Visit note: science centre, entrance hall

They want one robot, a single piece with no repeats: a two-armed torso with a screen for a face, sitting at a desk. A visitor types and moves a mouse at a computer nearby. The robot repeats it on its own keyboard and mouse. It should show people what a robot does with a keystroke.

**The work**
- Keyboard: 286 x 122 mm, 10 mm high, 77 keys at 19 mm pitch, 2 mm travel, up to 0.8 N a key. It must reach every key.
- At least 3 keys a second.
- Mouse of 0.1 kg on a 245 x 200 mm mat, moved and clicked with both buttons.
- Shift or a mouse button may be held for 8 s.
- The hands must read as five-fingered hands, and visitors must see separate fingers strike. Idle fingers are allowed.

**The place**
- Indoors and dry. It stands on their cabinet, which is 800 x 760 mm and 610 mm high.
- With the hands at the keyboard and mouse, it may cover 1.1 x 1.0 m in plan and rise 850 mm above the cabinet.
- At most 60 kg, because it travels to fairs.
- One 230 V socket, 1000 W.

**The public**
- No fence. They keep 4.5 x 4.5 m of floor clear around it, with the visitor's computer at the edge. Anyone may walk in, so the arms must stand still before a person can reach them (ISO 13855). There must also be an emergency stop.
- After a stop, staff must be able to move the arms by hand.
- People will lean on it: 100 N down on a hand and 50 N backward low on the chest, without lasting harm.

**Upkeep**
- Their teaching workshop has a lathe, a mill and ordinary hand tools, and will look after it. Drives and fingers must come off without special equipment.

## Design

**What leaning and walking in ask for**

The typing loads are tiny: 0.8 N on a key and 0.1 kg of mouse. The public sets the structure. 100 N on a hand plate, 290 mm ahead of the elbow, is 29 Nm there.

Walking in sets the safety distance. Force-limited arms would still leave pinch points between moving links, and a fence is ruled out. I therefore put two safety laser scanners at opposite corners, just below the desk top, each watching two sides. Their beam lies about 676 mm above the floor. With 0.25 s to standstill, ISO 13855 gives 1600 x 0.25 + (1200 − 0.4 x 676) = 1330 mm. The fields reach 1.5 m beyond the desk, which leaves 170 mm for hands that swing past its edge and still fits the clear floor.

**Where the arm's motors sit**

Each arm needs a swivel, a shoulder pitch and an elbow. With a level forearm the fingers come down on the keys by themselves, so I leave out the wrist. Forearm and hand plate become one piece.

The elbow motor could sit at the elbow. With its brake, encoder and reducer it weighs about 0.58 kg. At 285 mm from the shoulder that adds 0.58 x 0.285² = 0.05 kg m² to the pitch. I put it on the shoulder yoke instead, where it turns a 25 mm crank. A 259 mm rear link runs from there to a lever 53 mm behind the elbow.

With the upper arm upright, the lean puts 29 / 0.053 = 550 N into the link and 14 Nm on the crank. With the arm 35° forward and the hand level, the link's leverage on the forearm shrinks to 36 mm. That gives 810 N, and 15 Nm at the crank. The link's shank is 11 x 8 mm and its bushes sit 1.5 mm off its middle, so the stress is only about 20 MPa.

All six axes use one 60 W motor of 85 mNm behind a 100:1 strain-wave reducer. At 60% efficiency that is 5 Nm continuous.
- **Pitch:** it needs under 3 Nm for arm, hand and mouse at full forward lean, even if the crank carried nothing. It peaks at 14 Nm.
- **Elbow:** it peaks at 16 Nm, less than the 18 Nm that a lean can put on the crank with the fingers down at the far keys. But the scanners, once moved as described below, stop the arm before anyone can lean on it, and its 0.2 Nm brake then holds 20 Nm through the reducer. The link pushes 24.5 mm beyond the output face, about 32 mm from the middle of the reducer's output bearing, so the tilt is 810 x 0.032 = 26 Nm, against 41 allowed.
- **Swivel:** it carries no weight and needs no brake. Moving one key sideways is about 2.7° at 0.4 m. With an estimated 0.2 kg m², the motor's own share included, and 5 Nm, that takes about 90 ms.

The swivel turns 35° outward and 21° inward, where the pitch drum comes up to the chest plate. 21° is just enough for the left index finger to reach the inner end of the keyboard. Padded stops sit half a degree beyond each end.

The elbow runs on two 20 x 32 x 7 bearings. The ring between their outer races is 5.1 mm long and the one between the inner races 5.0 mm, so one M6 screw preloads the pair and takes out the play.

**Fingers pulled from behind the chest**

A solenoid for each finger could sit in the hand. Five of them weigh 5 x 83 = 415 g. At about 0.35 m from the swivel they would raise its inertia by a quarter. I hang them on a frame behind the chest and pull through Bowden lines.

Each finger is a four-bar linkage of printed resin on 3 mm brass pins, returned by a spring. The rope winds off an arc of 8 mm radius, so its leverage stays constant. A 20° stroke needs 8 x 0.349 = 2.8 mm of rope and moves the pad 13 mm, an effective lever of 37 mm.

No line turns through more than 330°. At a friction of 0.09 about 60% of the pull arrives. With 22 N at the solenoid: (22 x 0.6 x 8 − 23 for the spring) / 37 = 2.2 N at the key.

The left hand types with five driven fingers. The right hand carries the mouse on a taped cradle, and its index and middle fingers click. Its other three fingers only have springs.

**One post, one desk, one of everything**

A stainless post, 50 mm across with a 2 mm wall, carries a 14 mm cross plate with both shoulders, the chest and the neck. Leaning on a fully forward hand puts 100 N x 0.45 m = 45 Nm into the post, about 15 MPa fore and aft at its turned ends. The cable windows are cut in its sides, near the neutral axis for that bending. With the arm also swung fully outward, the hand is 0.58 m from the post. That makes 58 Nm, mostly sideways, and just under 40 MPa beside the windows. Even tripled at their rims, that stays below the steel's yield of about 200 MPa.

The post's foot is screwed to a 10 mm aluminium bed plate in a folded aluminium bay, which also holds the electronics. A one-piece desk top would have to come off over the head. I split it along a seam beside the post, so the slotted left half slides away sideways. A hinged flap covers the slot.

For a single robot no mould or press tool makes sense.
- **Arms, yokes and cranks:** milled from 7075.
- **Bed plate, cross plate, clamps and housings:** 6061, milled, turned or cut by laser.
- **Bay, carriers and solenoid frame:** sheet, cut by laser and folded where needed.
- **Chest plate:** 2.5 mm aluminium, shaped over a former.
- **Fingers and head shells:** printed in resin. The pin holes are reamed afterwards, because a printed hole is no running fit.

The drives, bearings, couplings, solenoids, scanners and electronics are bought, except the small board that switches the solenoids.

The cables of the pitch and elbow drives rise inside the post, leave by its upper windows and are gripped in the cross plate by slit rubber bushes. From there they run in free loops to the yokes. The Bowden lines loop behind the elbows and lie in saddles under the forearms.

Bay, bed plate, foot and post go together first, then the desk halves. The cross plate comes next with its swivel drives already fitted, followed by yokes, arms, finger drives, neck, chest rest, chest and head. A motor comes off with hex keys, through an access hole to its coupling, once its cable tie is cut; for the pitch motors the chest plate comes off first, by its two screws. A finger comes off with two screws, its spring and, where it is driven, its rope nipple.

**Against the brief**

- **Plan and height:** met as drawn. 936 x 896 mm over the scanners, of 1100 x 1000, and 764 mm above the cabinet, of 850. The plan must be redone when the scanners move.
- **Mass:** met by estimate at 43 kg; to be weighed.
- **Every key:** the geometry reaches all 77, with little to spare at the inner end. To be proved when the keys are taught.
- **3 keys a second:** to be tested. A press and a release at 120 ms each leave 93 ms of the 333 for moving, so a long jump between keys will be slower. The controller therefore lets the arm set off once the key is up, while the finger still returns. One finger alone at this pace would run its coil at 40 / 333 = 12% duty, above its 10%, so the controller must also share out the strikes.
- **Key force:** met by calculation, about 2 N against 0.8 N.
- **Holding for 8 s:** the coils may hold for 10 s. The reduced holding current relies on friction in the line to keep the key down; to be tested.
- **Mouse:** clicking and carrying are met. Both buttons have a driven finger, and the drives carry the 0.1 kg. Tracking is not yet met over the whole mat: the mouse is fixed to the hand. At the far corner of the mat the elbow stands 18 mm higher than where the mouse lies flat. Over 375 mm that tilts the hand by 2.7°, and lifts one end of the mouse by about 4 mm. Its middle is then about 2 mm up, where many mice lose track, so the cradle needs a hinge that lets the mouse lie flat. The model doesn't have it yet.
- **Supply:** met by calculation. At rated torque all axes with the rest take 25 A at 24 V, or 600 W before the supply's losses. In short peaks the controller holds the drives to 25 A: with 8 A for the rest and an 88% supply, 33 x 24 / 0.88 = 900 W. With 35 A for the drives it would be 43 x 24 / 0.88 = 1170 W.
- **Stopping before contact:** not met, and the 0.25 s must be measured. A child can crawl in under a beam 676 mm above the floor, so that way in must be closed. With the right arm fully forward and fully outward, the little finger passes the desk's side by about 180 mm, 10 more than the fields allow. Both scanners must move down the cabinet until their beam lies 200 mm above the floor, with fields of 1600 x 0.25 + (1200 − 0.4 x 200) + 180, and about 100 for their measuring error, = 1800 mm. The clear floor gives (4500 − 800) / 2 = 1850 mm, so two things are to be checked: a stop within 0.28 s, and a resolution of 200 / 15 + 50 = 63 mm or finer right across the fields. The controller's limit on the forward lean is no safety function, so the fields allow for the full 35°. The cabinet belongs to the science centre: what holds the scanners and their leads on it has still to be worked out with them. The gap between pitch drum and chest, and the open ends of the rear links, are pinch points that only the scanners guard.
- **Emergency stop:** met. One button cuts the drives through two contactors, independently of the controller.
- **Moving the arms by hand:** the brakes can be lifted while mains is on, and for 20 minutes after the plug is pulled. A button behind each shoulder lifts that arm's brakes. Without mains they would stay on, so a small 24 V battery in the bay then feeds the buttons. The controller takes 5 W, the drives' logic an estimated 12 W and one arm's brakes 12 W. For 20 minutes that is 10 Wh, and the battery holds 17. After that the plug must go back in. The force that turns the reducers backward has still to be worked out from their maker's data.
- **100 N on a hand:** not yet shown for the elbow's reducer. With the hand level, brakes and links hold. With the arm 35° forward and the fingers down at the keys, the hand hangs about 8° below level. The crank would then see more than the brake's 20 Nm, and the hand could sink onto its resin fingers. The controller therefore stops the upper arm at 25° forward; the farthest key needs about 23°, the far corner of the mat about 21°. At 25° the hand hangs 4.5° below level and the link's leverage is 40 mm: 28.7 / 0.040 = 720 N, and 24 mm from the crank's axis that makes 17 Nm, or 18 with the arm's own weight. The brake holds that, but the reducer's listed peak is 19 Nm, too close for an estimate: its maker must confirm a higher momentary rating, or a larger one goes in. An arm that staff have pushed further by hand can still sink, until the yoke gets a fixed stop at 25°. In the rear link, 8 x 16 x 5 ball bearings would have a static rating of only about 0.6 kN, and 810 N could mark their races. It turns on bronze bushes of that size instead: 810 / (8 x 5) = 20 MPa, for a little play. Their sleeves are 0.1 mm longer than the bushes, so the link screws clamp the sleeves and not the bushes.
- **50 N on the chest:** met by calculation. On its two seats alone, each 24 mm wide, 50 x 184 mm would give 184 MPa in the 2.5 mm sheet, above its guaranteed yield of about 160 MPa. A padded aluminium rest, glued to the post behind the chest's lower end, therefore takes the push. Its pad stands about 1 mm behind the sheet. Even if only 12 mm of sheet at the seats did all the bending until it touches, that would be 70000 x 2.5 / (2 x 12 x 184) = 40 MPa. The sheet is shaped by hand, but a gap of 3 mm would still mean only 120 MPa.
- **Hands:** met, with five fingers on each and seven driven.
- **Repeating the visitor:** open. The bay has a USB socket for it, but the software and a safe way for the lead across the clear floor are still to be designed.
- **Upkeep:** met for drives and fingers. The arm bearings need a press, which the workshop's list lacks; I have to ask whether there is one.

The model below still has the scanners under the desk top. Their move comes before release.

design.py (build123d, millimetres) builds the pieces and their assembly, and ends with product, the parts list, where each made piece names the folder of its shop programs. Its other words: bodies: what moves as one, the first standing still; joins: how the copies of a body hold; joints: a tree, each at 0 in the pose drawn; stops: copies that meet at the end of a range; loops: pins that close a linkage; couples: gears, screws, belts and cables; springs: their two ends; cables: drawn only; order: each copy with the way it comes from, and how far; show: about six seconds of the product at work; yearly: how many are made in a year; spec: the ratings, loads, sizes and flows of such a product; drives: what moves each axis; tools: tool points with their payload. Part 1 of 5:

FILE: design.py
"""A typing robot: two arms and a screen head on a post, on the desk that holds its electronics."""

import functools
import itertools
import math
from typing import NamedTuple

from build123d import *


LEFT, RIGHT = 1, -1  # the robot faces -y; its left is +x
SIDES = {LEFT: "left", RIGHT: "right"}
LEAD_IN = 0.5
SLIP = 0.04  # a pilot is this much under its seat
GRIP, SHAFT_GRIP = 0.015, 0.005  # a bearing's seat is this much tight in aluminium, and on a shaft
PITCH = {2: 0.4, 2.5: 0.45, 3: 0.5, 4: 0.7, 5: 0.8, 6: 1, 8: 1.25, 12: 1}
CLEAR = {2: 2.4, 2.5: 2.9, 3: 3.4, 4: 4.5, 5: 5.5, 6: 6.6, 8: 9}
CAP_HEAD = {2: 3.8, 2.5: 4.5, 3: 5.5, 4: 7, 5: 8.5, 6: 10, 8: 13}
SUNK_HEAD = 2.24  # ISO 10642, times the thread
UP, DOWN, EAST, WEST, BACK, FRONT = (0, 0, 1), (0, 0, -1), (1, 0, 0), (-1, 0, 0), (0, 1, 0), (0, -1, 0)

# Desk. Heights count from its top.
DESK_Z = 120
DESK_HALF, DESK_BACK, DESK_T, DESK_R = 400, 160, 38, 40
DESK_FRONT = -600
SEAM_X, SEAM_GAP = -77, 1.5
POST_SLOT = 55  # open to the seam under the cover plate, so that the left top slides off the electronics
COVER_X, COVER_FRONT, COVER_T = -3, -100, 2
HINGE_R, HINGE_KNUCKLES = 1.8, 17  # the cover plate is a flap on a piano hinge along the seam
HINGE_T, HINGE_LEAF, HINGE_GAP = 0.8, 15, 0.2  # one leaf lies under the flap, the other hangs in the seam
HINGE_SCREW, HINGE_PILOT, HINGE_SCREWS, HINGE_SCREW_Z = (2.5, 16), 1.8, (-75, 0, 85), -8.5  # in the right top's edge
BAY_INSET, BAY_T, BAY_BEND, BAY_FOOT = 16, 2, 2, 6
BAY_FLOOR = BAY_FOOT + BAY_T - DESK_Z
BAY_WALL = DESK_Z - DESK_T - BAY_FOOT - 0.5
BAY_HALF, BAY_BACK, BAY_FRONT = DESK_HALF - BAY_INSET, DESK_BACK - BAY_INSET, DESK_FRONT + BAY_INSET
BED_T, BED_HALF, BED_FRONT, BED_BACK = 10, 370, -72, 120
BED_WINDOWS, BED_WINDOW = [(-235, 25), (215, 25)], (150, 90)
BED_PILLARS = [(302, 93), (86, -20), (-126, -32), (-237, 97), (-347, -16)]
FLOOR_PILLARS = [(-127, -289), (-127, -560), (-347, -540), (60, -440), (345, -470)]
PILLAR_D, PILLAR_THREAD = 16, 16
BED_PILLAR_L, FLOOR_PILLAR_L = -DESK_T - BAY_FLOOR - BED_T, -DESK_T - BAY_FLOOR
BAY_FEET = [(-340, 60), (330, 30), (0, 0)]  # under the bed plate; each floor pillar stands on a foot of its own

# Post and neck
POST_D, POST_WALL, NECK_D, NECK_WALL = 50, 2, 38, 1.5
SKIM, SEAT_MORE, RUN_OUT, TUBE_CHAMFER = 0.5, 1, 0.5, 0.3  # where stock tube fits, it is turned or bored by this much, this much further than its seat, and runs out in a slope
KEY_D, KEY_GRIP, KEY_PLAY, KEY_IN, KEY_SLOT_L = 4, 0.02, 0.05, 8, 11  # a dowel in each seat enters a slot in the tube's end
FOOT_D, FOOT_T, FOOT_HUB_D, FOOT_H, FOOT_SOCKET, FOOT_CIRCLE, FOOT_SET_Z = 120, 8, 70, 30, 24, 95, 19
FOOT_Z = BAY_FLOOR + BED_T
POST_FROM = FOOT_Z + FOOT_H - FOOT_SOCKET
WINDOW_D, WINDOW_Z = 25, (-56, 245)  # cable windows
CROSS_Z, CROSS_T, CROSS_R, CROSS_FRONT, CROSS_BACK = 294, 14, 56, -52, 45
CROSS_TOP = CROSS_Z + CROSS_T
CROSS_BORE, CABLE_SLOT, CABLE_HOLE_X = 32, (56, 22), 66
BUSH_T, BUSH_SQUEEZE, BUSH_SLIT = 6, 0.4, 0.5  # a slit rubber bush is opened round the laid cables and pushed up into each slot
HYBRID_D, SIGNAL_D, BUSH_Y = 6, 3, {"pitch": 0, "crank": 16, "presence": -19}
NECK_TOP, NECK_SCREWS = 520, (504, 514)
PLUG_L, PLUG_LIP, PLUG_BORE = 26, 2, 18


class Clamp(NamedTuple):  # a slit block that pinches a tube
    bore: float
    half: float
    front: float
    high: float
    bolts: list
    key_r: float  # how near the axis its dowel comes


POST_CLAMP = Clamp(POST_D - SKIM, 40, -46, 20, [(30, 30), (-30, 30), (32, -19)], POST_D / 2 - POST_WALL)
NECK_CLAMP = Clamp(NECK_D - SKIM, 31, -38, 16, [(21, 21), (-21, 21), (24, -11)], NECK_D / 2 - NECK_WALL)
SLIT, PINCH_INSET, PINCH_SEAT = 2, 9, 14
NECK_CLAMP_TURN = -90  # its pinch screw is reached from behind, with the chest plate on

# Chest plate
CHEST_T, CHEST_R, CHEST_Z = 2.5, 79.5, 364
CHEST_PULL, TRIM_DEPTH = 60, 12  # it leaves its former so far up from the front; the rim is cut along and across that way (and then filed round)
CREASE_Z, ARCH_END = 297, 140
# half width over the shoulders, by the angle from the front (under 0: on down the flat)
ARCH_EDGE = [(-58, 156), (-48, 156), (-38, 156), (-19, 158), (0, 162), (10, 166), (20, 173), (28, 181), (35, 190), (45, 204), (57, 217), (66, 224), (76, 228), (90, 227), (105, 214), (114, 197), (123, 175), (132, 164), (143, 160)]
SHIELD_EDGE = [(156, 312), (156, 304), (155, 283), (148, 253), (137, 225), (126, 200), (114, 172), (104, 149), (94, 128), (83, 114), (68, 106), (45, 104), (0, 107)]
# below the crease: height, how far the ridge stands out, and how steeply the two wings sweep back
SHIELD_ROWS = [(297, 0, 0), (291, 0.1, 0.014), (284, 0.5, 0.036), (276, 1.1, 0.059), (265, 2, 0.081), (250, 3.1, 0.1), (230, 4.2, 0.121), (205, 5, 0.146), (180, 5.3, 0.171), (155, 5, 0.196), (130, 4.1, 0.221), (110, 2.9, 0.241), (85, 1, 0.266)]
RIDGE_ROUND = 12
COLLAR_HALF, COLLAR_FRONT, COLLAR_BACK, COLLAR_GAP = 62, -59, 48, 44
CHEST_SCREW_X, CHEST_SCREW_Z = 119, 314
EYE_D, EYE_Z = 13, 326
BRACKET_W, BRACKET_T, BRACKET_BACK, BRACKET_BOLT = 24, 11, -37, (6, -44)
PRESENCE_BOX, PRESENCE_BACK, PRESENCE_BOLT = (34, 27, 26), -40, (12, -46)
CHEST_REST, CHEST_REST_Z = (24, -76.6, 16), 122  # width, front and height; glued to the post, its pad 1 mm behind the chest plate

# Head: x across, y from the face backward, z up
HEAD_AT, HEAD_BOW = (0, -57, 563), 16
HEAD_W, HEAD_H, HEAD_DEEP, HEAD_WALL = 265, 154, 46, 2.5
HEAD_SEAM, HEAD_GAP, FACE_R, NAPE_R = 18, 0.5, 11, 26
WINDOW_W, WINDOW_H, WINDOW_R = 154, 77, 10
HEAD_POSTS = [(x, z) for x in (-108, 108) for z in (-22, 22)]
CARRIER_POSTS = [(x, z) for x in (-92, 92) for z in (-42, 42)]
# The display
DISPLAY, DISPLAY_BOLTS = (165, 7, 100), [(x, z) for x in (-72, 72) for z in (-42, 42)]
CARRIER_W, CARRIER_H, CARRIER_T = 198, 98, 2
CARRIER_Y = HEAD_WALL + DISPLAY[1]
CARRIER_WINDOW_X, CARRIER_WINDOW = 64, (36, 50)
STANDOFF_D, STANDOFF_L = 4.2, 6
COMPUTER_Z, COMPUTER_BOLTS = 10, [(x, z) for x in (-29, 29) for z in (-24.5, 24.5)]
SOCKET_D, SOCKET_FROM, SOCKET_TO = 45, 496, 556
HEAD_VENTS, HEAD_VENT = [side * x for side in SIDES for x in range(38, 79, 8)], (3, 60)
HEAD_PRINT_TILT = 56  # the shells stand slanted in the printer


class Drive(NamedTuple):
    """A strain-wave unit of the input shaft type on one face of a wall, and a motor in its housing on the other. The inside is."""

    d: float  # the unit's flange
    flange: float
    barrel_d: float
    length: float
    pilot: float
    circle: float
    bolts: int
    out_d: float
    out_top: float
    out_circle: float
    out_bolts: int
    out_bore: float
    input_l: float
    housing_d: float
    housing_l: float
    housing_room: float
    housing_circle: float
    housing_bolts: list


MAIN = Drive(  # the swivel's
    d=84, flange=10, barrel_d=64, length=28, pilot=48, circle=74, bolts=8,
    out_d=54, out_top=33.5, out_circle=46, out_bolts=12, out_bore=34, input_l=25,
    housing_d=68, housing_l=32, housing_room=42, housing_circle=58, housing_bolts=[20, 110, 200, 290],
)
SHORT = MAIN._replace(housing_l=28)  # the pitch drive: the same unit, its motor nearer, so that the encoder swings clear of the chest plate
SMALL = Drive(  # the elbow's
    d=56, flange=6, barrel_d=42, length=15, pilot=36, circle=49, bolts=6,
    out_d=30, out_top=18, out_circle=23, out_bolts=8, out_bore=11, input_l=22,
    housing_d=50, housing_l=26, housing_room=33, housing_circle=42, housing_bolts=[45, 135, 225, 315],
)
# Each unit carries its wave generator between two preloaded 686 bearings, one in its back cover and one in its output flange. They bear 110 N along the axis; the generator thrusts with 23 N at most.
INPUT_BEARING, INPUT_SHOULDER, INPUT_LIP = (6, 13, 5), 8, (11, 1)  # the shaft's shoulders meet the inner rings, the lips (bore, thickness) the outer ones
INPUT_BOSS = (20, 8)  # on the back cover: across, and how far behind the flange
MOTOR_D, MOTOR_L, MOTOR_PILOT, MOTOR_CIRCLE, MOTOR_BOLTS = 32, 78, 16, 26, (65, 155, 245, 335)  # all six axes
MOTOR_SEAMS, SHAFT_D, SHAFT_OUT = (2.5, 74), 6, 12  # the seams of its end shields, from its face
ACCESS_D, ACCESS_AT = 11, 19  # this and the coupling's heights count from the motor's face
COUPLING_D, COUPLING, COUPLING_HUB, SET_AT, SET_SCREW = 15, (5, 27), 7, (8.5, 22.5), (3, 4)  # its bellows takes up what the three pilots leave, and carries torque only
RATIO, DRIVE_SCREW, HOUSING_SUNK = 100, 3, 3.5
SPIGOT_L, HOUSING_FLOOR, OUT_RECESS, FLAT = 3, 4, 1.5, 0.5
RING_L, RING_LIP_D = 21, 56
BRAKE_L, TERMINAL_R, TERMINAL_L = 14, 12, 20
ENCODER = {False: (16, 8), True: (22, 12)}  # without a brake it counts lines; behind a brake it is absolute
BOOT_D, BOOT_L, TIE_W, TIE_T = 7, 26, 4.8, 1.2
TIE_FROM_TAIL, TAPE, BOOT_FROM = 29, (9, 26), {False: 26.5, True: 14}  # the cable boot of a motor without and with a brake
PITCH_BOLT_FROM = 30
PITCH_SUNK = (210, 255, 300, 345)  # these heads are sunk, for the arm and the rear link to pass

# Shoulder. The yoke's origin is where swivel and pitch axis cross; x points outward.
SHOULDER_X, SHOULDER_Z = 153, 388
YOKE_UNDER = CROSS_TOP + MAIN.out_top - OUT_RECESS - SHOULDER_Z
YOKE_T, YOKE_SHELF_T, YOKE_HALF, YOKE_TAIL = 8, 5.5, 42, 40
UPRIGHT_X, UPRIGHT_T, SHELF_X = 29, 10, 70
UPRIGHT_FACE = UPRIGHT_X + UPRIGHT_T
GUSSET_T, GUSSET_R, GUSSET_ROOT = 6, 38, 8.5
EAR_VALLEY, EAR_BLEND = 10, 10.5  # the upright runs on backward as an ear for the elbow's drive
CRANK_AXIS, CRANK_THROW = (76, -20), 25
CRANK_HUB_R, CRANK_NOSE_R, CRANK_T, CRANK_POST_D = 17, 8, 7, 14
GUARD_GAP, GUARD_WALL, GUARD_FIT, GUARD_TOE = 1, 2.5, 0.5, 26  # the crank runs at this gap under a hood about its own axis, which fills both wedges beside the pitch drum
GUARD_BOLTS, GUARD_SEAT, GUARD_BEVEL = [(32, -35.5), (41, -35.5)], 10, (57, 31)  # behind the crank's post the hood slopes off: from this y, by this angle
STOP_R, STOP_PINS, STOP_PIN = 50, (30, 128), (6, 25)  # hardened set screws; they meet the pads half a degree beyond each end of the range
SWIVEL_IN, SWIVEL_OUT = -21, 35  # inward the drum comes up to the chest plate
STOP_BLOCK, STOP_AT, STOP_BOLT, STOP_PAD = (12, 23, 26), (49, 86), 5.5, (10, 8, 3)  # at a radius and an angle
HOME_THREAD = (5, 0.5)  # the swivel's home sensor, M5x0.5

# Upper arm. x runs from the shoulder to the elbow, y points back, z outward from its inner face.
ARM_PLANE = UPRIGHT_FACE + MAIN.out_top - OUT_RECESS
UPPER_L, HUB_R, UPPER_T, WAIST, WAIST_BLEND, UPPER_CHAMFER = 285, 31, 15, 16, 130, 1
HUB_DISH_D, HUB_DISH = 56, 3
DOME_TOP, DOME_R, DOME_TAIL, CHAMFER_END = 23, 70, 72, 212
CHEEK_Z, FLARE_R = -20, 19
SLOT_FROM, SLOT_TO, SLOT_R = -9, 13, 4
SLOT_ROOF, SLOT_SLANT = 29, 35  # open enough for the elbow's whole range
MOUTH_HIGH, MOUTH_W, MOUTH_R = 19, SLOT_TO - SLOT_FROM - 0.2, 2  # the roof's front lip is cut back square to the arm, for the forearm's ramp
CAP_T, CAP_CIRCLE, CAP_BOLTS = 3, 46, 5
ELBOW_BEARING, BEARING_SUNK, BEARING_LIP = (20, 32, 7), 1, 29  # 6804, pressed up to a lip
ELBOW_PRELOAD = 0.1  # the outer races stand this much further apart than the inner ones, so the pair runs back to back without play
ELBOW_PIN, SHAFT_SHOULDER, SHAFT_IN_CHEEK = 14, 23, 3
LINK_L, LINK_T, LINK_END_R, LINK_HALF, LINK_BLEND = 259, 8, 11, 5.5, 45
LINK_PLANE, LINK_BEARING = 76, (8, 16, 5)  # a bronze bush
LINK_PLAY = 0.04, 0.1  # of the bush round its sleeve, and along it
SLEEVE_COLLAR, SLEEVE_SUNK = 10.5, 1.5
LINK_SCREW, LINK_SCREW_L = ((13, 6), (10, 2)), 20  # its head, and the collar that bears on the sleeve
PIVOT_FACE = LINK_PLANE - 1

# Forearm. Its origin is the middle of the elbow, x points outward.
FORE_PLANE = ARM_PLANE + (SLOT_FROM + SLOT_TO) / 2
FORE_W, FORE_TOP, FORE_BOTTOM, FORE_HUB_R, FORE_WALL = 21, -19, -35, 20, 2.5
LEVER, LEVER_R, LEVER_FROM = (53, 9), 9, 23
WRIST_Y, WALLS_END, KEEL_END = -220, -250, -238
WALL_CHAMFER, WALL_CHAMFER_Y = 0.7, (-56, WRIST_Y - 6)  # along both edges of each wall's level top
TROUGH_FLOOR, TROUGH_R = -32, 4
PALM_TOP, PALM_T, PALM_R, PALM_ROOT = -27, 4, 4, 6
PALM_UNDER = PALM_TOP - PALM_T
PALM = {
    LEFT: [(-64, -317), (-30, -317), (35, -312), (20, -232), (0, -224), (-30, -224), (-37, -250), (-62, -304)],
    RIGHT: [(-30, -318), (20, -316), (62, -306), (49, -246), (2, -234), (-2, -219), (-36, -224), (-39, -258), (-35, -282)],
}
SPARE_TAP = (-28, -243)  # an unused M2 in the left hand plate, beside the thumb's two
FORE_TIES = {LEFT: (-48, -174), RIGHT: (-173,)}
SADDLE, SADDLE_WINDOW, SADDLE_BOLT = (20, 7, 7.5), (-8.5, 2, 6), 5.5  # the lines lie between two x, up to two deep, beside the screw
BUNDLE_FROM, BUNDLE_SAG, BUNDLE_TIE = -38, 0.22, 4  # behind the left saddles the five lines slope down, and are tied together

# Fingers. The origin is the upper knuckle pin; the finger points to -y.
FINGER_W, LINK_W, FINGER_PLAY = 16, 9, 0.25
PIN_D, PIN_L, PIN_HEAD_D, PIN_HEAD_T = 3, 15, 7, 1  # a binding post's barrel; the seats of its two heads lie as far apart as it is long
PIN_SUNK = (FINGER_W - PIN_L) / 2
PIN_BORE, PIN_LEAD = {FINGER_W: 3.02, LINK_W: 3.06}, 0.3  # as reamers of 3.03 and 3.07 leave resin: the barrel stands in the fork, and the link runs on it with PTFE grease
PINNED_FROM_RIGHT = ("left index", "right index", "right middle")  # these tips have their brass heads on the other side
KNUCKLE_Z, KNUCKLE_DROP, KNUCKLE_FACE, KNUCKLE_L, KNUCKLE_UNDER = -36, 13.5, 7, 30, -4
KNUCKLE_TOP = PALM_UNDER - KNUCKLE_Z
KNUCKLE_T = KNUCKLE_TOP - KNUCKLE_UNDER
KNUCKLE_BOLTS, KNUCKLE_BLEND, FORK_RELIEF = [(-3.5, 15), (3.5, 15)], 5, 1.5
DOWEL_D, DOWEL_BORE, DOWEL_SUNK, DOWEL_FLANGE = 3.5, 2.2, 1, (6.5, 1.2)  # a hollow dowel round each screw aims the knuckle and keeps the screw's force off the resin
DOWEL_PLAY = 0.03
THUMB_Z, RISER_X, RISER_W, RISER_BOLTS = {LEFT: -61, RIGHT: -66}, 15, 12, (14, 25)
TIP_PIN = (-1.5, -10)  # the tip's lower pin, from its upper one
SPRING_EYE, EYE_HOLE, EYE_RIM, RIDGE_W = (1, 11.2), 1.6, 1.2, 1.4  # the hook goes round 1.2 x 1.4 at the ridge's end
REST_STOP, STROKE_STOP, HEEL_RELIEF = (3, 5), (-2.5, -4), 1  # where the heel meets the knuckle's face; between the two it stands back
FINGER_STROKE, CLICK_STROKE = 20, 5.5  # 13 mm at the pad; on the right hand the mouse's button ends the stroke
SPRING_D, SPRING_WIRE, SPRING_SPAN, THUMB_SPRING_SPAN, SPRING_HOOK = 3.5, 0.35, 62, 84, 2.5
SPRING_STRETCH = 2  # the coils are drawn out to twice their length: 2 N at rest, with 0.45 N of initial tension, and 2.2 N at full stroke
POST_HIGH, POST_HEAD = 2.1, 2.8  # the hook lies between the lock nut and the screw's head
POST_SPACER = (4, 2.2, 8)  # under the nut of the left thumb's post
SHEATH_D, WIRE_D = 2.8, 0.6  # 7x19 rope in a PTFE liner
QUADRANT_R, QUADRANT_RIM, WIRE_GROOVE, WIRE_WRAP, WIRE_TAIL = 8, 1.2, 1, 30, 4  # the rope winds off a grooved arc about the pin, so its lever stays the same
WIRE_Z, WIRE_STOP = -QUADRANT_R, (3, 8)  # a barrel nipple, hooked into the upper link from the side
PHALANX = {"Long": (54, 3), "Middle": (48, 8), "Short": (40, 13)}  # length, droop at rest
TIP_ROOT = [(6, -2), (3, 8), (-5, 8.5)]
TIP_HEEL = [(-3, -16.5), (5, -14)]
TIPS = {  # side view between the root and the heel; the third edge carries the pad
    "Long tip": [(-28, -25), (-36, -43), (-33, -48), (-25, -46), (-14, -30)],
    "Ring tip": [(-20, -22), (-25, -42), (-22, -46), (-13, -45), (-10, -30)],
    "Little tip": [(-19, -16), (-25, -35), (-22, -39), (-14, -38), (-11, -27)],
    "Mouse tip": [(-44, -4), (-49.5, -12), (-41, -41.5), (-32, -38.5), (-35, -17)],
    "Thumb tip": [(-42, 0), (-74, 2), (-74, -16), (-63, -18), (-44, -22)],
    "Space tip": [(-20, -5), (-30, -19), (-27, -24.5), (-17, -24.5), (-11, -20)],  # the left thumb's
}
TIP_W, TIP_FULL, TIP_EDGE = 12.5, 8, 1.5  # its width at the pad, and where along it it is as wide as the knuckle
PAD_D, PAD_T = 5, 1


class Digit(NamedTuple):
    name: str
    x: float
    y: float
    yaw: float  # outward
    phalanx: str
    tip: str
    spring_way: float  # of its spring, outward from straight back
    slot: int = -1  # its place on the solenoid frame


DIGITS = {
    LEFT: [
        Digit("index", -57, -326, -5, "Middle", "Ring tip", 24, 0),
        Digit("middle", -33.5, -326, -3, "Long", "Long tip", 18, 1),
        Digit("ring", -5.5, -324, 2, "Middle", "Ring tip", 7, 2),
        Digit("little", 21, -322, 2, "Middle", "Little tip", 0, 3),
        Digit("thumb", -47, -261, -28, "Long", "Space tip", 0, 4),
    ],
    RIGHT: [
        Digit("index", -14, -325, -2, "Long", "Mouse tip", -17, 2),
        Digit("middle", 12, -325, 2, "Long", "Mouse tip", -19, 3),
        Digit("ring", 33, -321, 3, "Short", "Mouse tip", -17),
        Digit("little", 53, -316, 6, "Short", "Little tip", -18),
        Digit("thumb", -43, -288, 1, "Short", "Thumb tip", 10),
    ],
}

# Solenoid frame, in the x-z plane. "Along" runs up the slanted rows, "out" the way the lines leave.
FRAME_T, FRAME_BEND, ROW_SLANT = 2, 2, 49
ROW_FROM, ROW_PITCH, ROW_END = 177, 22, 12
ADJUSTER_OUT, STRIP_OUT, SOLENOID_OUT = -81, -95, -126
FLANGE_H, LINE_Y = 27, CROSS_BACK + 16
FRAME_BOLTS, FRAME_BOTTOM, FRAME_HOLE, FRAME_HOLE_D = (-60, -12, 12), 141, (-36, 218), 16
SOLENOID_D, SOLENOID_L, NOSE_D, NOSE_L, PLUNGER_D = 19, 38, 12, 8, 8
PULL = round(-WIRE_Z * math.radians(FINGER_STROKE), 2)
CLICK = round(PULL * CLICK_STROKE / FINGER_STROKE, 3)
PULL_RATED = 13  # N when pulsed, wide open; 22 N within 2 mm of home, of which the longest line passes 13 N; 28 N nearly home
LOST_MOTION = 1  # the plunger has this much more stroke, for what wire and sheath give
BOARD_W, BOARD_H, BOARD_T, BOARD_R, BOARD_AT, BOARD_LIFT = 80, 62, 1.6, 3, (-27, 175), 6
BOARD_BOLTS = [(x, y) for x in (-36, 36) for y in (-27, 27)]
BOARD_OUTLETS, BOARD_INLET, BOARD_LINK = [(-27 + 9 * k, 26) for k in range(7)], (34, -2.5), (35, -14)

# On the desk
KEY_PITCH, KEY_GAP, KEYBOARD, KEY_H, KEYBOARD_AT = 19, 3.5, (286, 122, 7), 3, (145, -430)
KEY_ROWS = [[1, 1, 1, 1.25, 5, 1.25, 1, 1, 1, 1], [2.25] + [1] * 10 + [2.25], [1.75] + [1] * 11 + [1.75], [1.5] + [1] * 13, [1] * 13 + [1.5], [14.5 / 14] * 14]
KEY_STOP, END_STOP = (286, 12, 6), (50, 12, 6)
MAT, MAT_AT = (245, 200, 2), (-220, -398)
MOUSE_AT, MOUSE_H, MOUSE_SEAM = (-1, -375), 33, 14
MOUSE_ROWS = [(0, 24, -42, 43, 17), (7, 27.5, -48, 48, 17), (15, 28, -50, 48, 15), (18, 27, -42, 46, 13), (23, 25, -28, 42, 13), (29, 20, -10, 35, 13), (MOUSE_H, 10, 6, 26, 8)]  # height, half width, nose, tail, corner
CRADLE_X, CRADLE_Y, CRADLE_W, CRADLE_T, CRADLE_BOLTS = -3, -274, 12, 2, (-262, -254)

CRANK_MIDDLE = 8  # the crank's angle at which the upper arm has its whole swing
HAND_LIFTED = 4.5  # the crank's turn that lets a finger make its whole stroke in the air; lower, a key ends it
POSE = {LEFT: (2.5, 0), RIGHT: (-3.5, 5)}
PITCH_RANGE, CRANK_RANGE = (-35, 25), (-45, 29)  # further, the rear link or the forearm meets the fork


class Unit(NamedTuple):  # a bought case on the bay's floor
    size: tuple
    places: list
    bolt: float  # M4 from below, this far to each side
    rows: tuple = (0,)


SUPPLY = Unit((295, 127, 41), [(225, -176)], 110, (-25, 25))
SERVO = Unit((54, 72, 26), [(x, -150) for x in (-300, -235, -170, -105, -40, 25)], 18)
CONTROLLER = Unit((120, 80, 28), [(-250, -300)], 45)
RELAY = Unit((100, 70, 60), [(70, -300)], 35)
CHOPPER = Unit((80, 50, 30), [(180, -310)], 30)
CONVERTER = Unit((60, 44, 20), [(-50, -400)], 20)
BATTERY = Unit((90, 66, 35), [(-55, -297)], 30)
PANEL_Z = -75  # the sockets
INLET_X, INLET_CUT, INLET_BOLTS, USB_X, USB_D = 200, (47, 28), (-20, 20), -180, 22.5
STOP_X, RESET_X, BUTTON_HOLE = 250, 190, 22.5
RELEASE_X = 105  # behind each shoulder a button lifts that arm's two brakes while it is held
EARTH_AT, BED_EARTH_AT, TAG_T, WASHER_T = (250, -92), (310, -50), 1, 0.8
VENTS_Y, VENT = [-230 + 12 * k for k in range(11)], (5, 36)

# Two safety scanners at opposite corners, below the desk top; each watches two of its four sides
SCANNER_CORNERS = [Pos(DESK_HALF - DESK_R, DESK_FRONT + DESK_R), Pos(DESK_R - DESK_HALF, DESK_BACK - DESK_R) * Rot(0, 0, 180)]
SCANNER_PLACE = Rot(0, 0, -45) * Pos(80, 0, 0)  # out along the corner's diagonal
SCANNER_W, SCANNER_BASE, SCANNER_WINDOW, SCANNER_H = 80, 45, 75, 85
SCANNER_HEAD_R, SCANNER_CIRCLE, SCANNER_PLUG = (32, 37), 60, (-20, 22, 14)  # the plug in its side: along, up, and its size
SCANNER_PLATE_T, SCANNER_ROOT, SCANNER_ROOT_R, SCANNER_BOLTS = 3, (-12, 4), 30, [(11, -11), (-25, -11)]
GLAND_X, GLAND_HOLE, SCANNER_LEAD_D = 310, 12.2, 5.5


# ---------------------------------------------------------------- helpers
def polar(r, angle):
    return r * math.cos(math.radians(angle)), r * math.sin(math.radians(angle))


def turn(point, angle):
    c, s = polar(1, angle)
    return point[0] * c - point[1] * s, point[0] * s + point[1] * c


def spaced(count, start=0):
    return [start + 360 * k / count for k in range(count)]


def ring(circle, angles, z=0):
    return [(*polar(circle / 2, a), z) for a in angles]


def facing(point, way, x_dir=None):
    """The place whose z axis points along way."""
    return Plane(origin=point, z_dir=way, x_dir=x_dir).location


def spot(place, *point):
    return tuple(round(v, 3) for v in (place * Pos(*point)).position)


def heading(place, way):
    return tuple(round(v, 5) for v in (place * Pos(*way)).position - place.position)


def outline(points, plane=Plane.XY, r=0):
    with BuildSketch(plane) as sketch:
        with BuildLine():
            Polyline(*points, close=True)
        make_face()
        if r:
            fillet(sketch.vertices(), r)
    return sketch.sketch


def spin(profile, mode=Mode.ADD):
    """Revolves a profile of (radius, z) about z."""
    revolve(outline(profile, Plane.XZ), Axis.Z, mode=mode)


def span(x, y, z, mode=Mode.ADD):
    """A block between two x, two y and two z."""
    with Locations((sum(x) / 2, sum(y) / 2, sum(z) / 2)):
        Box(*(abs(b - a) for a, b in (x, y, z)), mode=mode)


def rod(point, way, d, length, mode=Mode.ADD):
    with Locations(facing(point, way)):
        Cylinder(d / 2, length, align=(Align.CENTER, Align.CENTER, Align.MIN), mode=mode)


def across(sketch, width, mode=Mode.ADD):
    extrude(sketch, width / 2, both=True, mode=mode)


def two_discs(a, ra, b, rb, plane):
    """Two discs and the straight flanks between them."""
    way = math.degrees(math.atan2(b[1] - a[1], b[0] - a[0]))
    lean = math.degrees(math.acos((ra - rb) / math.dist(a, b)))
    on = lambda c, r, angle: Vector(c) + Vector(polar(r, way + angle))
    with BuildSketch(plane) as sketch:
        with BuildLine():
            ThreePointArc(on(a, ra, lean), on(a, ra, 180), on(a, ra, -lean))
            Line(on(a, ra, -lean), on(b, rb, -lean))
            ThreePointArc(on(b, rb, -lean), on(b, rb, 0), on(b, rb, lean))
            Line(on(b, rb, lean), on(a, ra, lean))
        make_face()
    return sketch.sketch


def bone(length, end_r, half, blend, z=0):
    """Two round ends on a narrow shank."""
    with BuildSketch(Plane.XY.offset(z)) as sketch:
        reach = math.sqrt((end_r + blend) ** 2 - (half + blend) ** 2)
        tx, ty = (v * end_r / (end_r + blend) for v in (reach, half + blend))
        with BuildLine():
            ThreePointArc((tx, ty), (-end_r, 0), (tx, -ty))
            ThreePointArc((length - tx, ty), (length + end_r, 0), (length - tx, -ty))
            for s in (1, -1):
                RadiusArc((tx, s * ty), (reach, s * half), -s * blend)
                Line((reach, s * half), (length - reach, s * half))
                RadiusArc((length - reach, s * half), (length - tx, s * ty), -s * blend)
        make_face()
    return sketch.sketch


class Holes(NamedTuple):
    """kind: drill, tap, counterbore, countersink (d is the screw's thread), bore, seat (a bore with a lead-in) or lead-in (at a seat's other end). way points out of the metal."""

    kind: str
    d: float
    depth: float
    points: list
    way: tuple = UP
    through: bool = True
    fine: float = 0  # a tap's pitch, if it is not the coarse one

    def pitch(self):
        return self.fine or PITCH[self.d]

    def mirrored(self, axis):
        flip = lambda p: tuple(-v if k == axis else v for k, v in enumerate(p))
        return self._replace(points=[flip(p) for p in self.points], way=flip(self.way))

    def places(self, down=0):
        return [facing(p, self.way) * Pos(0, 0, -down) for p in self.points]

    def drilled(self):
        """How deep the drill's full diameter goes."""
        return self.depth + (3 * self.pitch() if self.kind == "tap" and not self.through else 0)

    def profile(self):
        r, deep = self.d / 2, -self.depth
        if self.kind in ("seat", "lead-in"):
            return [(0, 0), (r + LEAD_IN, 0), (r, -LEAD_IN), (r, deep), (0, deep)]
        if self.kind == "countersink":
            mouth, shank = SUNK_HEAD * r, CLEAR[self.d] / 2
            return [(0, 0), (mouth, 0), (shank, shank - mouth), (shank, deep), (0, deep)]
        if self.kind == "tap" and not self.through:
            core = r - self.pitch() / 2
            return [(0, 0), (r, 0), (r, deep), (core, deep), (core, -self.drilled()), (0, -self.drilled() - 0.6 * core)]
        return [(0, 0), (r, 0), (r, deep), (0, deep)]


def cut_holes(*sets):
    for holes in sets:
        cutter = Solid.revolve(Face(Wire.make_polygon([(r, 0, z) for r, z in holes.profile()])), 360, Axis.Z)
        with Locations(*holes.places()):
            add(cutter, mode=Mode.SUBTRACT)


def threads(*sets):
    """Tapped holes, as a piece lists them."""
    return [{"male": False, "d": h.d, "pitch": h.pitch(), "from": spot(p, 0, 0, 0), "to": spot(p, 0, 0, -h.depth)} for h in sets for p in h.places()]


def stud(d, start, end, fine=0):
    return {"male": True, "d": d, "pitch": fine or PITCH[d], "from": start, "to": end}


def handed(part, side, plane=Plane.YZ):
    """A left piece as it is, or its mirror image."""
    if side == LEFT:
        return part
    with BuildPart() as other:
        add(mirror(part, plane, mode=Mode.PRIVATE))
    return other.part


# ---------------------------------------------------------------- desk
def desk_holes(side):
    points = [(x, y, 0) for x, y in BED_PILLARS + FLOOR_PILLARS if side * (x - SEAM_X) > 0]
    return [Holes("countersink", 6, DESK_T, points)]


HINGE_PILOTS = Holes("drill", HINGE_PILOT, HINGE_SCREW[1], [(SEAM_X - SEAM_GAP / 2, y, HINGE_SCREW_Z) for y in HINGE_SCREWS], EAST, False)


def make_desk_top(side):
    seam, edge = SEAM_X + side * SEAM_GAP / 2, side * DESK_HALF
    with BuildPart() as top:
        span((seam, edge), (DESK_FRONT, DESK_BACK), (-DESK_T, 0))
        fillet(top.edges().filter_by(Axis.Z).group_by(Axis.X)[-1 if side == LEFT else 0], DESK_R)
        if side == LEFT:
            with BuildSketch():
                SlotCenterPoint((SEAM_X, 0), (0, 0), POST_SLOT)
            extrude(amount=-DESK_T, mode=Mode.SUBTRACT)
        else:
            cut_holes(HINGE_PILOTS)
        cut_holes(*desk_holes(side))
    return top.part


def make_desk_top_left():
    return make_desk_top(LEFT)


def make_desk_top_right():
    return make_desk_top(RIGHT)


def make_cover_plate():
    edge = SEAM_X + HINGE_R + HINGE_GAP
    with BuildPart() as cover:
        with BuildSketch() as plan:
            with Locations((edge, COVER_FRONT)):
                Rectangle(COVER_X - edge, DESK_BACK - COVER_FRONT, align=Align.MIN)
            Circle(POST_D / 2 + 1, mode=Mode.SUBTRACT)
            fillet(plan.vertices().filter_by(lambda v: v.X < edge + 1 or v.X > COVER_X - 1), 1.5)
        extrude(amount=COVER_T)
    return cover.part


def unit_bolts(unit, at=(0, 0)):
    return [(at[0] + way * unit.bolt, at[1] + y) for way in (-1, 1) for y in unit.rows]


UNIT_BOLTS = [p for unit in (SUPPLY, SERVO, CONTROLLER, RELAY, CHOPPER, CONVERTER, BATTERY) for at in unit.places for p in unit_bolts(unit, at)]
BAY_CORNER = BAY_T + BAY_BEND + 1  # the walls stop this far short of each corner


def bay_openings(wall):
    """What is cut in a wall, by its place along the wall (x or y) and its height over the bay's underside."""
    high = PANEL_Z - BAY_FLOOR + BAY_T
    with BuildSketch() as openings:
        if wall == "back":
            with Locations((INLET_X, high)):
                RectangleRounded(*INLET_CUT, 2)  # IEC 60320 C14 module
            with Locations(*[(INLET_X, high + z) for z in INLET_BOLTS]):
                Circle(CLEAR[3] / 2)
            with Locations((USB_X, high)):
                Circle(USB_D / 2)
            with Locations(*[(side * RELEASE_X, high) for side in SIDES]):
                Circle(BUTTON_HOLE / 2)
            with Locations((-GLAND_X, high)):
                Circle(GLAND_HOLE / 2)
        elif wall == "front":
            with Locations((STOP_X, high), (RESET_X, high)):
                Circle(BUTTON_HOLE / 2)  # IEC 60947-5-1, 22 mm
            with Locations((GLAND_X, high)):
                Circle(GLAND_HOLE / 2)
        else:
            with Locations(*[(y, high) for y in VENTS_Y]):
                SlotOverall(VENT[1], VENT[0], rotation=90)
    return openings.sketch


def bay_floor_holes():
    with BuildSketch() as holes:
        with Locations(*BED_PILLARS, *FLOOR_PILLARS):
            Circle(CLEAR[6] / 2)
        with Locations(*UNIT_BOLTS, EARTH_AT, *[spot(corner, *p) for corner in SCANNER_CORNERS for p in SCANNER_BOLTS]):
            Circle(CLEAR[4] / 2)
        with Locations(*[(SUPPLY.places[0][0] - 55 + 11 * k, SUPPLY.places[0][1] - 85) for k in range(11)]):
            SlotOverall(VENT[1], VENT[0], rotation=90)
    return holes.sketch


def channel(start, end, high, t, r, plane):
    """The section of a sheet with both edges folded up."""
    with BuildSketch(plane) as section:
        for inset, radius, mode in ((0, r + t, Mode.ADD), (t, r, Mode.SUBTRACT)):
            with Locations(((start + end) / 2, inset)):
                RectangleRounded(end - start - 2 * inset, 3 * high, radius, align=(Align.CENTER, Align.MIN), mode=mode)
        with Locations(((start + end) / 2, high)):
            Rectangle(2 * (end - start), 3 * high, align=(Align.CENTER, Align.MIN), mode=Mode.SUBTRACT)
    return section.sketch


def make_bay():
    with BuildPart() as bay:
        extrude(channel(-BAY_HALF, BAY_HALF, BAY_WALL, BAY_T, BAY_BEND, Plane.XZ.offset(BAY_CORNER - BAY_BACK)), BAY_BACK - BAY_FRONT - 2 * BAY_CORNER, dir=FRONT)
        across(channel(BAY_FRONT, BAY_BACK, BAY_WALL, BAY_T, BAY_BEND, Plane.YZ), 2 * (BAY_HALF - BAY_CORNER))
        extrude(bay_floor_holes(), BAY_T, mode=Mode.SUBTRACT)
        for wall, plane in (("back", Plane.XZ.offset(-BAY_BACK)), ("front", Plane.XZ.offset(-BAY_FRONT)), ("right", Plane.YZ.offset(-BAY_HALF))):
            across(plane * bay_openings(wall), 2 * BAY_T + 1, Mode.SUBTRACT)
    return bay.part


SCANNER_TAPS = Holes("tap", 4, 7, ring(SCANNER_CIRCLE, spaced(4, 45)), DOWN)


def make_scanner_plate():
    with BuildPart() as plate:
        with BuildSketch():
            add(two_discs(spot(SCANNER_PLACE, 0, 0)[:2], SCANNER_W / 2, SCANNER_ROOT, SCANNER_ROOT_R, Plane.XY))
            with Locations(*SCANNER_BOLTS, *[spot(SCANNER_PLACE, *p) for p in SCANNER_TAPS.points]):
                Circle(CLEAR[4] / 2, mode=Mode.SUBTRACT)
        extrude(amount=SCANNER_PLATE_T, dir=UP)
    return plate.part


BED_HOLES = [
    Holes("tap", 8, BED_T, ring(FOOT_CIRCLE, spaced(4, 45), BED_T)),
    Holes("tap", 4, BED_T, [(*BED_EARTH_AT, BED_T)]),
    Holes("drill", CLEAR[6], BED_T, [(*p, BED_T) for p in BED_PILLARS]),
]


def make_bed_plate():
    with BuildPart() as bed:
        with BuildSketch():
            with Locations((0, (BED_FRONT + BED_BACK) / 2)):
                RectangleRounded(2 * BED_HALF, BED_BACK - BED_FRONT, 15)
            with Locations(*BED_WINDOWS):
                RectangleRounded(*BED_WINDOW, 15, mode=Mode.SUBTRACT)
        extrude(amount=BED_T)
        cut_holes(*BED_HOLES)
    return bed.part


def pillar_holes(length):
    return [Holes("tap", 6, PILLAR_THREAD, [(0, 0, z)], way, False) for z, way in ((length, UP), (0, DOWN))]


def pillar_profile(length):
    r = PILLAR_D / 2
    return [(0, 0), (r - LEAD_IN, 0), (r, LEAD_IN), (r, length - LEAD_IN), (r - LEAD_IN, length), (0, length)]


def make_pillar(length):
    with BuildPart() as pillar:
        spin(pillar_profile(length))
        cut_holes(*pillar_holes(length))
    return pillar.part


def make_bed_pillar():
    return make_pillar(BED_PILLAR_L)


def make_floor_pillar():
    return make_pillar(FLOOR_PILLAR_L)


def make_bar(size):
    with BuildPart() as bar:
        Box(*size, align=(Align.CENTER, Align.CENTER, Align.MIN))
    return bar.part


def make_keyboard_stop():
    return make_bar(KEY_STOP)


def make_keyboard_end_stop():
    return make_bar(END_STOP)


# ---------------------------------------------------------------- post and cross plate
def stepped(outside, inside=(), c=LEAD_IN):
    """A turned profile from its outer and inner steps, each (diameter, from z, to z) going up. Every outer corner is chamfered."""
    wall = lambda steps: [(d / 2, z) for d, z0, z1 in steps for z in (z0, z1)]
    bore = wall(inside)[::-1] if inside else [(0, outside[-1][2]), (0, outside[0][1])]
    corners, profile = wall(outside) + bore, []
    for a, b, e in zip(corners[-1:] + corners[:-1], corners, corners[1:] + corners[:1]):
        convex = (b[0] - a[0]) * (e[1] - b[1]) - (b[1] - a[1]) * (e[0] - b[0]) > 0
        if c and convex and b[0] > 0 and min(math.dist(a, b), math.dist(b, e)) > 2.2 * c:
            profile += [tuple(round(v + (w - v) * c / math.dist(b, p), 4) for v, w in zip(b, p)) for p in (a, e)]
        else:
            profile.append(b)
    return profile


FOOT_PROFILE = stepped([(FOOT_D, 0, FOOT_T), (FOOT_HUB_D, FOOT_T, FOOT_H)], [(POST_D - 10, 0, FOOT_H - FOOT_SOCKET), (POST_D - SKIM + 0.06, FOOT_H - FOOT_SOCKET, FOOT_H)])
FOOT_BOLTS = Holes("drill", CLEAR[8], FOOT_T, ring(FOOT_CIRCLE, spaced(4, 45), FOOT_T))
FOOT_SETS = [Holes("tap", 8, 11, ring(FOOT_HUB_D, [a], FOOT_SET_Z), (*polar(1, a), 0)) for a in (270, 0)]
FOOT_KEY = Holes("drill", KEY_D - KEY_GRIP, 11, [(-FOOT_HUB_D / 2, 0, FOOT_H - FOOT_SOCKET + KEY_IN)], WEST)


def make_foot():
    with BuildPart() as foot:
        spin(FOOT_PROFILE)
        cut_holes(FOOT_BOLTS, FOOT_KEY, *FOOT_SETS)
    return foot.part


POST_WINDOWS = [Holes("drill", WINDOW_D, 12, [(side * POST_D / 2, 0, z) for z in WINDOW_Z], (side, 0, 0)) for side in SIDES]
NECK_HOLES = Holes("drill", CLEAR[4], 4, [(0, NECK_D / 2, z) for z in NECK_SCREWS], BACK)


POST_SEATS = POST_FROM + FOOT_SOCKET + SEAT_MORE, CROSS_Z - POST_CLAMP.high - SEAT_MORE
NECK_SEATS = CROSS_TOP + NECK_CLAMP.high + SEAT_MORE, NECK_TOP - PLUG_L - SEAT_MORE
POST_BORE, NECK_BORE = POST_D - 2 * POST_WALL, NECK_D - 2 * NECK_WALL
POST_PROFILE = stepped(
    [(POST_D - SKIM, POST_FROM, POST_SEATS[0]), (POST_D, POST_SEATS[0] + RUN_OUT, POST_SEATS[1] - RUN_OUT), (POST_D - SKIM, POST_SEATS[1], CROSS_Z)],
    [(POST_BORE, POST_FROM, CROSS_Z)],
    TUBE_CHAMFER,
)
NECK_PROFILE = stepped(
    [(NECK_D - SKIM, CROSS_TOP, NECK_SEATS[0]), (NECK_D, NECK_SEATS[0] + RUN_OUT, NECK_TOP)],
    [(NECK_BORE, CROSS_TOP, NECK_SEATS[1] - RUN_OUT), (NECK_BORE + SKIM, NECK_SEATS[1], NECK_TOP)],
    TUBE_CHAMFER,
)


def key_slot():
    """Its mouth lies on the origin and is flared; it runs along x."""
    half = (KEY_D + KEY_PLAY) / 2
    with BuildSketch() as slot:
        SlotOverall(2 * KEY_SLOT_L, 2 * half)
        add(outline([(-1, -half - 2), (1, -half), (1, half), (-1, half + 2)]))
    return slot.sketch


def make_tube(profile, holes, slots_way):
    ends = min(z for _, z in profile), max(z for _, z in profile)
    with BuildPart() as tube:
        spin(profile)
        cut_holes(*holes)
        for z, inward in zip(ends, (UP, DOWN)):
            extrude(Plane((0, 0, z), x_dir=inward, z_dir=slots_way) * key_slot(), POST_D, dir=slots_way, mode=Mode.SUBTRACT)
    return tube.part


def make_post():
    return make_tube(POST_PROFILE, POST_WINDOWS, WEST)


def make_neck():
    return make_tube(NECK_PROFILE, [NECK_HOLES], FRONT)


PLUG_D = NECK_BORE + SKIM - 0.1
PLUG_PROFILE = stepped([(PLUG_D, -PLUG_L, 0), (NECK_D, 0, PLUG_LIP)], [(PLUG_BORE, -PLUG_L, PLUG_LIP)])
PLUG_HOLES = Holes("tap", 4, 9.5, [(0, PLUG_D / 2, z - NECK_TOP) for z in NECK_SCREWS], BACK)
PLUG_KEY = Holes("drill", KEY_D - KEY_GRIP, 9.5, [(0, -PLUG_D / 2, -KEY_IN)], FRONT)


def make_head_plug():
    with BuildPart() as plug:
        spin(PLUG_PROFILE)
        cut_holes(PLUG_HOLES, PLUG_KEY)
    return plug.part


def clamp_holes(clamp):
    """The bore, three bolts into the cross plate, and the pinch screw's way from the -x side."""
    y, z = clamp.front + PINCH_INSET, clamp.high / 2
    return [
        Holes("seat", clamp.bore + SLIP, clamp.high, [(0, 0, clamp.high)]),
        Holes("drill", CLEAR[5], clamp.high, [(*p, clamp.high) for p in clamp.bolts]),
        Holes("counterbore", 10, clamp.half - PINCH_SEAT, [(-clamp.half, y, z)], WEST, False),
        Holes("drill", CLEAR[5], PINCH_SEAT, [(-PINCH_SEAT, y, z)], WEST),
        Holes("tap", 5, 14, [(SLIT / 2, y, z)], WEST, False),
    ]


def clamp_key(clamp):
    return Holes("drill", KEY_D - KEY_GRIP, clamp.half - clamp.bore / 2 + 0.5, [(clamp.half, 0, KEY_IN)], EAST)


def make_clamp(clamp):
    with BuildPart() as block:
        span((-clamp.half, clamp.half), (clamp.front, clamp.half), (0, clamp.high))
        fillet(block.edges().filter_by(Axis.Z).group_by(Axis.Y)[-1], 8)
        fillet(block.edges().filter_by(Axis.Z).group_by(Axis.Y)[0], 2)
        cut_holes(*clamp_holes(clamp), clamp_key(clamp))
        span((-SLIT / 2, SLIT / 2), (clamp.front, 0), (0, clamp.high), Mode.SUBTRACT)
    return block.part


def make_post_clamp():
    return make_clamp(POST_CLAMP)


def make_neck_clamp():
    return make_clamp(NECK_CLAMP)


def about_swivel(side, circle, angles, z):
    return [(side * (SHOULDER_X + x), y, z) for x, y, _ in ring(circle, angles)]


def both_sides(circle, angles, z):
    return [p for side in SIDES for p in about_swivel(side, circle, angles, z)]


def swivel_housing_place(side):
    """The housing hangs under the cross plate, its access hole outward."""
    return Pos(side * SHOULDER_X, 0, 0) * Rot(0, 0, 0 if side == LEFT else 180)


def stop_place(side):
    """The stop block's place on the cross plate; its x points away from the swivel axis."""
    radius, angle = STOP_AT
    return Pos(side * SHOULDER_X, 0, 0) * Rot(0, 0, 90 - side * (90 - angle)) * Pos(radius, 0, 0)


STOP_BOLTS = [(0, way * STOP_BOLT, STOP_BLOCK[2]) for way in (-1, 1)]
STOP_HOLES = [Holes("drill", CLEAR[4], STOP_BLOCK[2], STOP_BOLTS), Holes("counterbore", 7.5, 8, STOP_BOLTS, UP, False)]


def make_stop_block():
    with BuildPart() as block:
        Box(*STOP_BLOCK, align=(Align.CENTER, Align.CENTER, Align.MIN))
        chamfer(block.edges().filter_by(Axis.Z), LEAD_IN)
        cut_holes(*STOP_HOLES)
    return block.part


def make_cable_bush():
    with BuildPart() as bush:
        with BuildSketch():
            SlotOverall(*[size + BUSH_SQUEEZE for size in CABLE_SLOT], rotation=90)
            for lead, y in BUSH_Y.items():
                with Locations((0, y)):
                    Circle(((SIGNAL_D if lead == "presence" else HYBRID_D) - BUSH_SQUEEZE) / 2, mode=Mode.SUBTRACT)
                    Rectangle(CABLE_SLOT[1], BUSH_SLIT, align=(Align.MIN, Align.CENTER), mode=Mode.SUBTRACT)
        extrude(amount=BUSH_T)
    return bush.part


BRACKET_BOLTS = [(side * CHEST_SCREW_X + way * BRACKET_BOLT[0], BRACKET_BOLT[1]) for side in SIDES for way in (-1, 1)]
PRESENCE_BOLTS = [(way * PRESENCE_BOLT[0], PRESENCE_BOLT[1]) for way in (-1, 1)]

CROSS_HOLES = [
    Holes("seat", MAIN.pilot, CROSS_T, [(side * SHOULDER_X, 0, CROSS_T) for side in SIDES]),
    Holes("lead-in", MAIN.pilot, 2, [(side * SHOULDER_X, 0, 0) for side in SIDES], DOWN),
    Holes("drill", CLEAR[3], CROSS_T, both_sides(MAIN.circle, spaced(MAIN.bolts), CROSS_T)),
    Holes("tap", 3, CROSS_T, [spot(swivel_housing_place(side), *p) for side in SIDES for p in ring(MAIN.housing_circle, MAIN.housing_bolts, CROSS_T)]),
    Holes("tap", 5, CROSS_T, [(-x, y, CROSS_T) for x, y in POST_CLAMP.bolts] + [(*turn(p, NECK_CLAMP_TURN), CROSS_T) for p in NECK_CLAMP.bolts]),
    Holes("tap", HOME_THREAD[0], CROSS_T, both_sides(2 * STOP_R, STOP_PINS[1:], CROSS_T), fine=HOME_THREAD[1]),
    Holes("tap", 4, CROSS_T, [(*p, CROSS_T) for p in BRACKET_BOLTS] + [spot(stop_place(side), x, y, CROSS_T) for side in SIDES for x, y, _ in STOP_BOLTS]),
    Holes("tap", 3, 9, [(*p, CROSS_T) for p in PRESENCE_BOLTS], UP, False),
    Holes("tap", 4, 8, [(x, CROSS_BACK, CROSS_T / 2) for x in FRAME_BOLTS], BACK, False),
]


def make_cross_plate():
    with BuildPart() as plate:
        with BuildSketch() as plan:
            with Locations((0, (CROSS_FRONT + CROSS_BACK) / 2)):
                Rectangle(2 * SHOULDER_X, CROSS_BACK - CROSS_FRONT)
            with Locations((SHOULDER_X, 0), (-SHOULDER_X, 0)):
                Circle(CROSS_R)
            fillet(plan.vertices().filter_by(lambda v: abs(v.X) < SHOULDER_X - 5 and abs(v.Y) > 30), 15)
            Circle(CROSS_BORE / 2, mode=Mode.SUBTRACT)
            with Locations((CABLE_HOLE_X, 0), (-CABLE_HOLE_X, 0)):
                SlotOverall(*CABLE_SLOT, rotation=90, mode=Mode.SUBTRACT)
        extrude(amount=CROSS_T)
        cut_holes(*CROSS_HOLES)
    return plate.part


# ---------------------------------------------------------------- chest
BRACKET_FACE = CHEST_T - CHEST_R
BRACKET_HOLES = [
    Holes("drill", CLEAR[4], BRACKET_T, [(way * BRACKET_BOLT[0], BRACKET_BOLT[1], BRACKET_T) for way in (-1, 1)]),
    Holes("counterbore", 7.5, 4.5, [(way * BRACKET_BOLT[0], BRACKET_BOLT[1], BRACKET_T) for way in (-1, 1)], UP, False),
    Holes("tap", 4, 10, [(0, BRACKET_FACE, CHEST_SCREW_Z - CROSS_TOP)], FRONT, False),
]


def make_chest_bracket():
    with BuildPart() as bracket:
        span((-BRACKET_W / 2, BRACKET_W / 2), (BRACKET_FACE, BRACKET_BACK), (0, BRACKET_T))
        fillet(bracket.edges().filter_by(Axis.Z), 3)
        cut_holes(*BRACKET_HOLES)
    return bracket.part


def make_chest_rest():
    """A block between the post and the chest's lower end, hollowed to lie on the post."""
    wide, front, high = CHEST_REST
    with BuildPart() as rest:
        span((-wide / 2, wide / 2), (front, 0), (0, high))
        rod((0, 0, 0), UP, POST_D + 0.04, high, Mode.SUBTRACT)
    return rest.part


def shield_line(row, under, reach):
    """A level line across the shield, on its face or so far under it. The chest's origin is the middle of the arch."""
    k = SHIELD_ROWS.index(row)
    wing = lambda r, x: r[2] * (math.hypot(x, RIDGE_ROUND) - RIDGE_ROUND) - r[1] - CHEST_R
    above, below = SHIELD_ROWS[max(k - 1, 0)], SHIELD_ROWS[min(k + 1, len(SHIELD_ROWS) - 1)]
    points = []
    for x in [reach * f for f in (-1, -0.7, -0.4, -0.2, -0.1, -0.04, 0, 0.04, 0.1, 0.2, 0.4, 0.7, 1)]:
        down = (wing(below, x) - wing(above, x)) / (above[0] - below[0]) if k else 0
        points.append((x, wing(row, x) + under * math.hypot(1, down, wing(row, x + 0.5) - wing(row, x - 0.5)), row[0] - CHEST_Z))
    return points


def shield_blank(outer, inner, reach=180):
    """The shield below the crease, untrimmed, between two depths under its face."""
    sections = []
    for row in SHIELD_ROWS:
        a, b = shield_line(row, outer, reach), shield_line(row, inner, reach)
        steps = [p[0] for p in a]
        sections.append(Wire([Edge.make_spline(a, parameters=steps), Edge.make_line(a[-1], b[-1]), Edge.make_spline(b, parameters=steps), Edge.make_line(b[0], a[0])]))
    return Solid.make_loft(sections)


CHEST_HOLES = [
    Holes("drill", CLEAR[4] + 0.5, CHEST_T, [(side * CHEST_SCREW_X, -CHEST_R, CHEST_SCREW_Z - CHEST_Z) for side in SIDES], FRONT),
    Holes("drill", EYE_D, CHEST_T, [(0, -CHEST_R, EYE_Z - CHEST_Z)], FRONT),
]


def chest_section(inner, outer, end=ARCH_END):
    with BuildSketch(Plane.YZ) as section:
        with BuildLine():
            arcs = [CenterArc((0, 0), r, 180, -end) for r in (inner, outer)]
            Line(arcs[0] @ 0, arcs[1] @ 0)
            Line(arcs[0] @ 1, arcs[1] @ 1)
        make_face()
    return section.sketch


def over_former(x, angle):
    """A point of the arch, seen the way that the plate leaves its former."""
    return x, turn(polar(CHEST_R, angle) if angle > 0 else (CHEST_R, CHEST_R * math.radians(angle)), -CHEST_PULL)[1]


def make_chest_plate():
    former = Plane(origin=(0, 0, 0), x_dir=EAST, z_dir=(0, *polar(1, 180 - CHEST_PULL)))
    with BuildPart() as arch:
        across(chest_section(CHEST_R - CHEST_T, CHEST_R), 500)
        span((-180, 180), (-CHEST_R, CHEST_T - CHEST_R), (CREASE_Z - CHEST_Z, 0))
        with BuildSketch(former):
            with BuildLine():
                rims = [Spline(*[over_former(side * half, angle) for angle, half in ARCH_EDGE]) for side in SIDES]
                Line(rims[0] @ 0, rims[1] @ 0)
                Line(rims[0] @ 1, rims[1] @ 1)
            make_face()
            with BuildLine():
                middle, deep = (COLLAR_FRONT + COLLAR_BACK) / 2, (COLLAR_BACK - COLLAR_FRONT) / 2
                Spline(*[over_former(COLLAR_HALF * c, math.degrees(math.acos(-(middle + deep * s) / CHEST_R))) for c, s, _ in ring(2, spaced(16, 90))], periodic=True)
            make_face(mode=Mode.SUBTRACT)
            Rectangle(COLLAR_GAP, CHEST_R, align=(Align.CENTER, Align.MIN), mode=Mode.SUBTRACT)  # open to the back
        extrude(amount=CHEST_R + 1, both=True, mode=Mode.INTERSECT)
    with BuildPart() as chest:
        add(shield_blank(0, CHEST_T))
        with BuildSketch(Plane.XZ.offset(CHEST_R - TRIM_DEPTH)):
            with BuildLine():
                edge = [(x, z - CHEST_Z) for x, z in SHIELD_EDGE]
                rim = Spline(*edge, *[(-x, z) for x, z in edge[-2::-1]])
                Line(rim @ 1, rim @ 0)
            make_face()
        extrude(amount=30, dir=former.y_dir, both=True, mode=Mode.INTERSECT)
        add(arch.part)
        cut_holes(*CHEST_HOLES)
    return chest.part


# ---------------------------------------------------------------- head
HEAD = Pos(*HEAD_AT) * Rot(HEAD_BOW, 0, 0)
NECK_IN_HEAD = HEAD.inverse()
INSERT_D, INSERT_L, BOSS_D = 4, 4, 9
REAR_SEAT = HEAD_SEAM + HEAD_GAP + 4


def head_body(inset, start, end, r, at_face):
    """The head's stadium between two depths, rounded at the face or at the nape."""
    with BuildPart() as body:
        with BuildSketch(Plane.XZ.offset(-start)):
            SlotOverall(HEAD_W - 2 * inset, HEAD_H - 2 * inset)
        extrude(amount=start - end)
        if r:
            fillet(body.edges().group_by(Axis.Y)[0 if at_face else -1], r - inset)
    return body.part
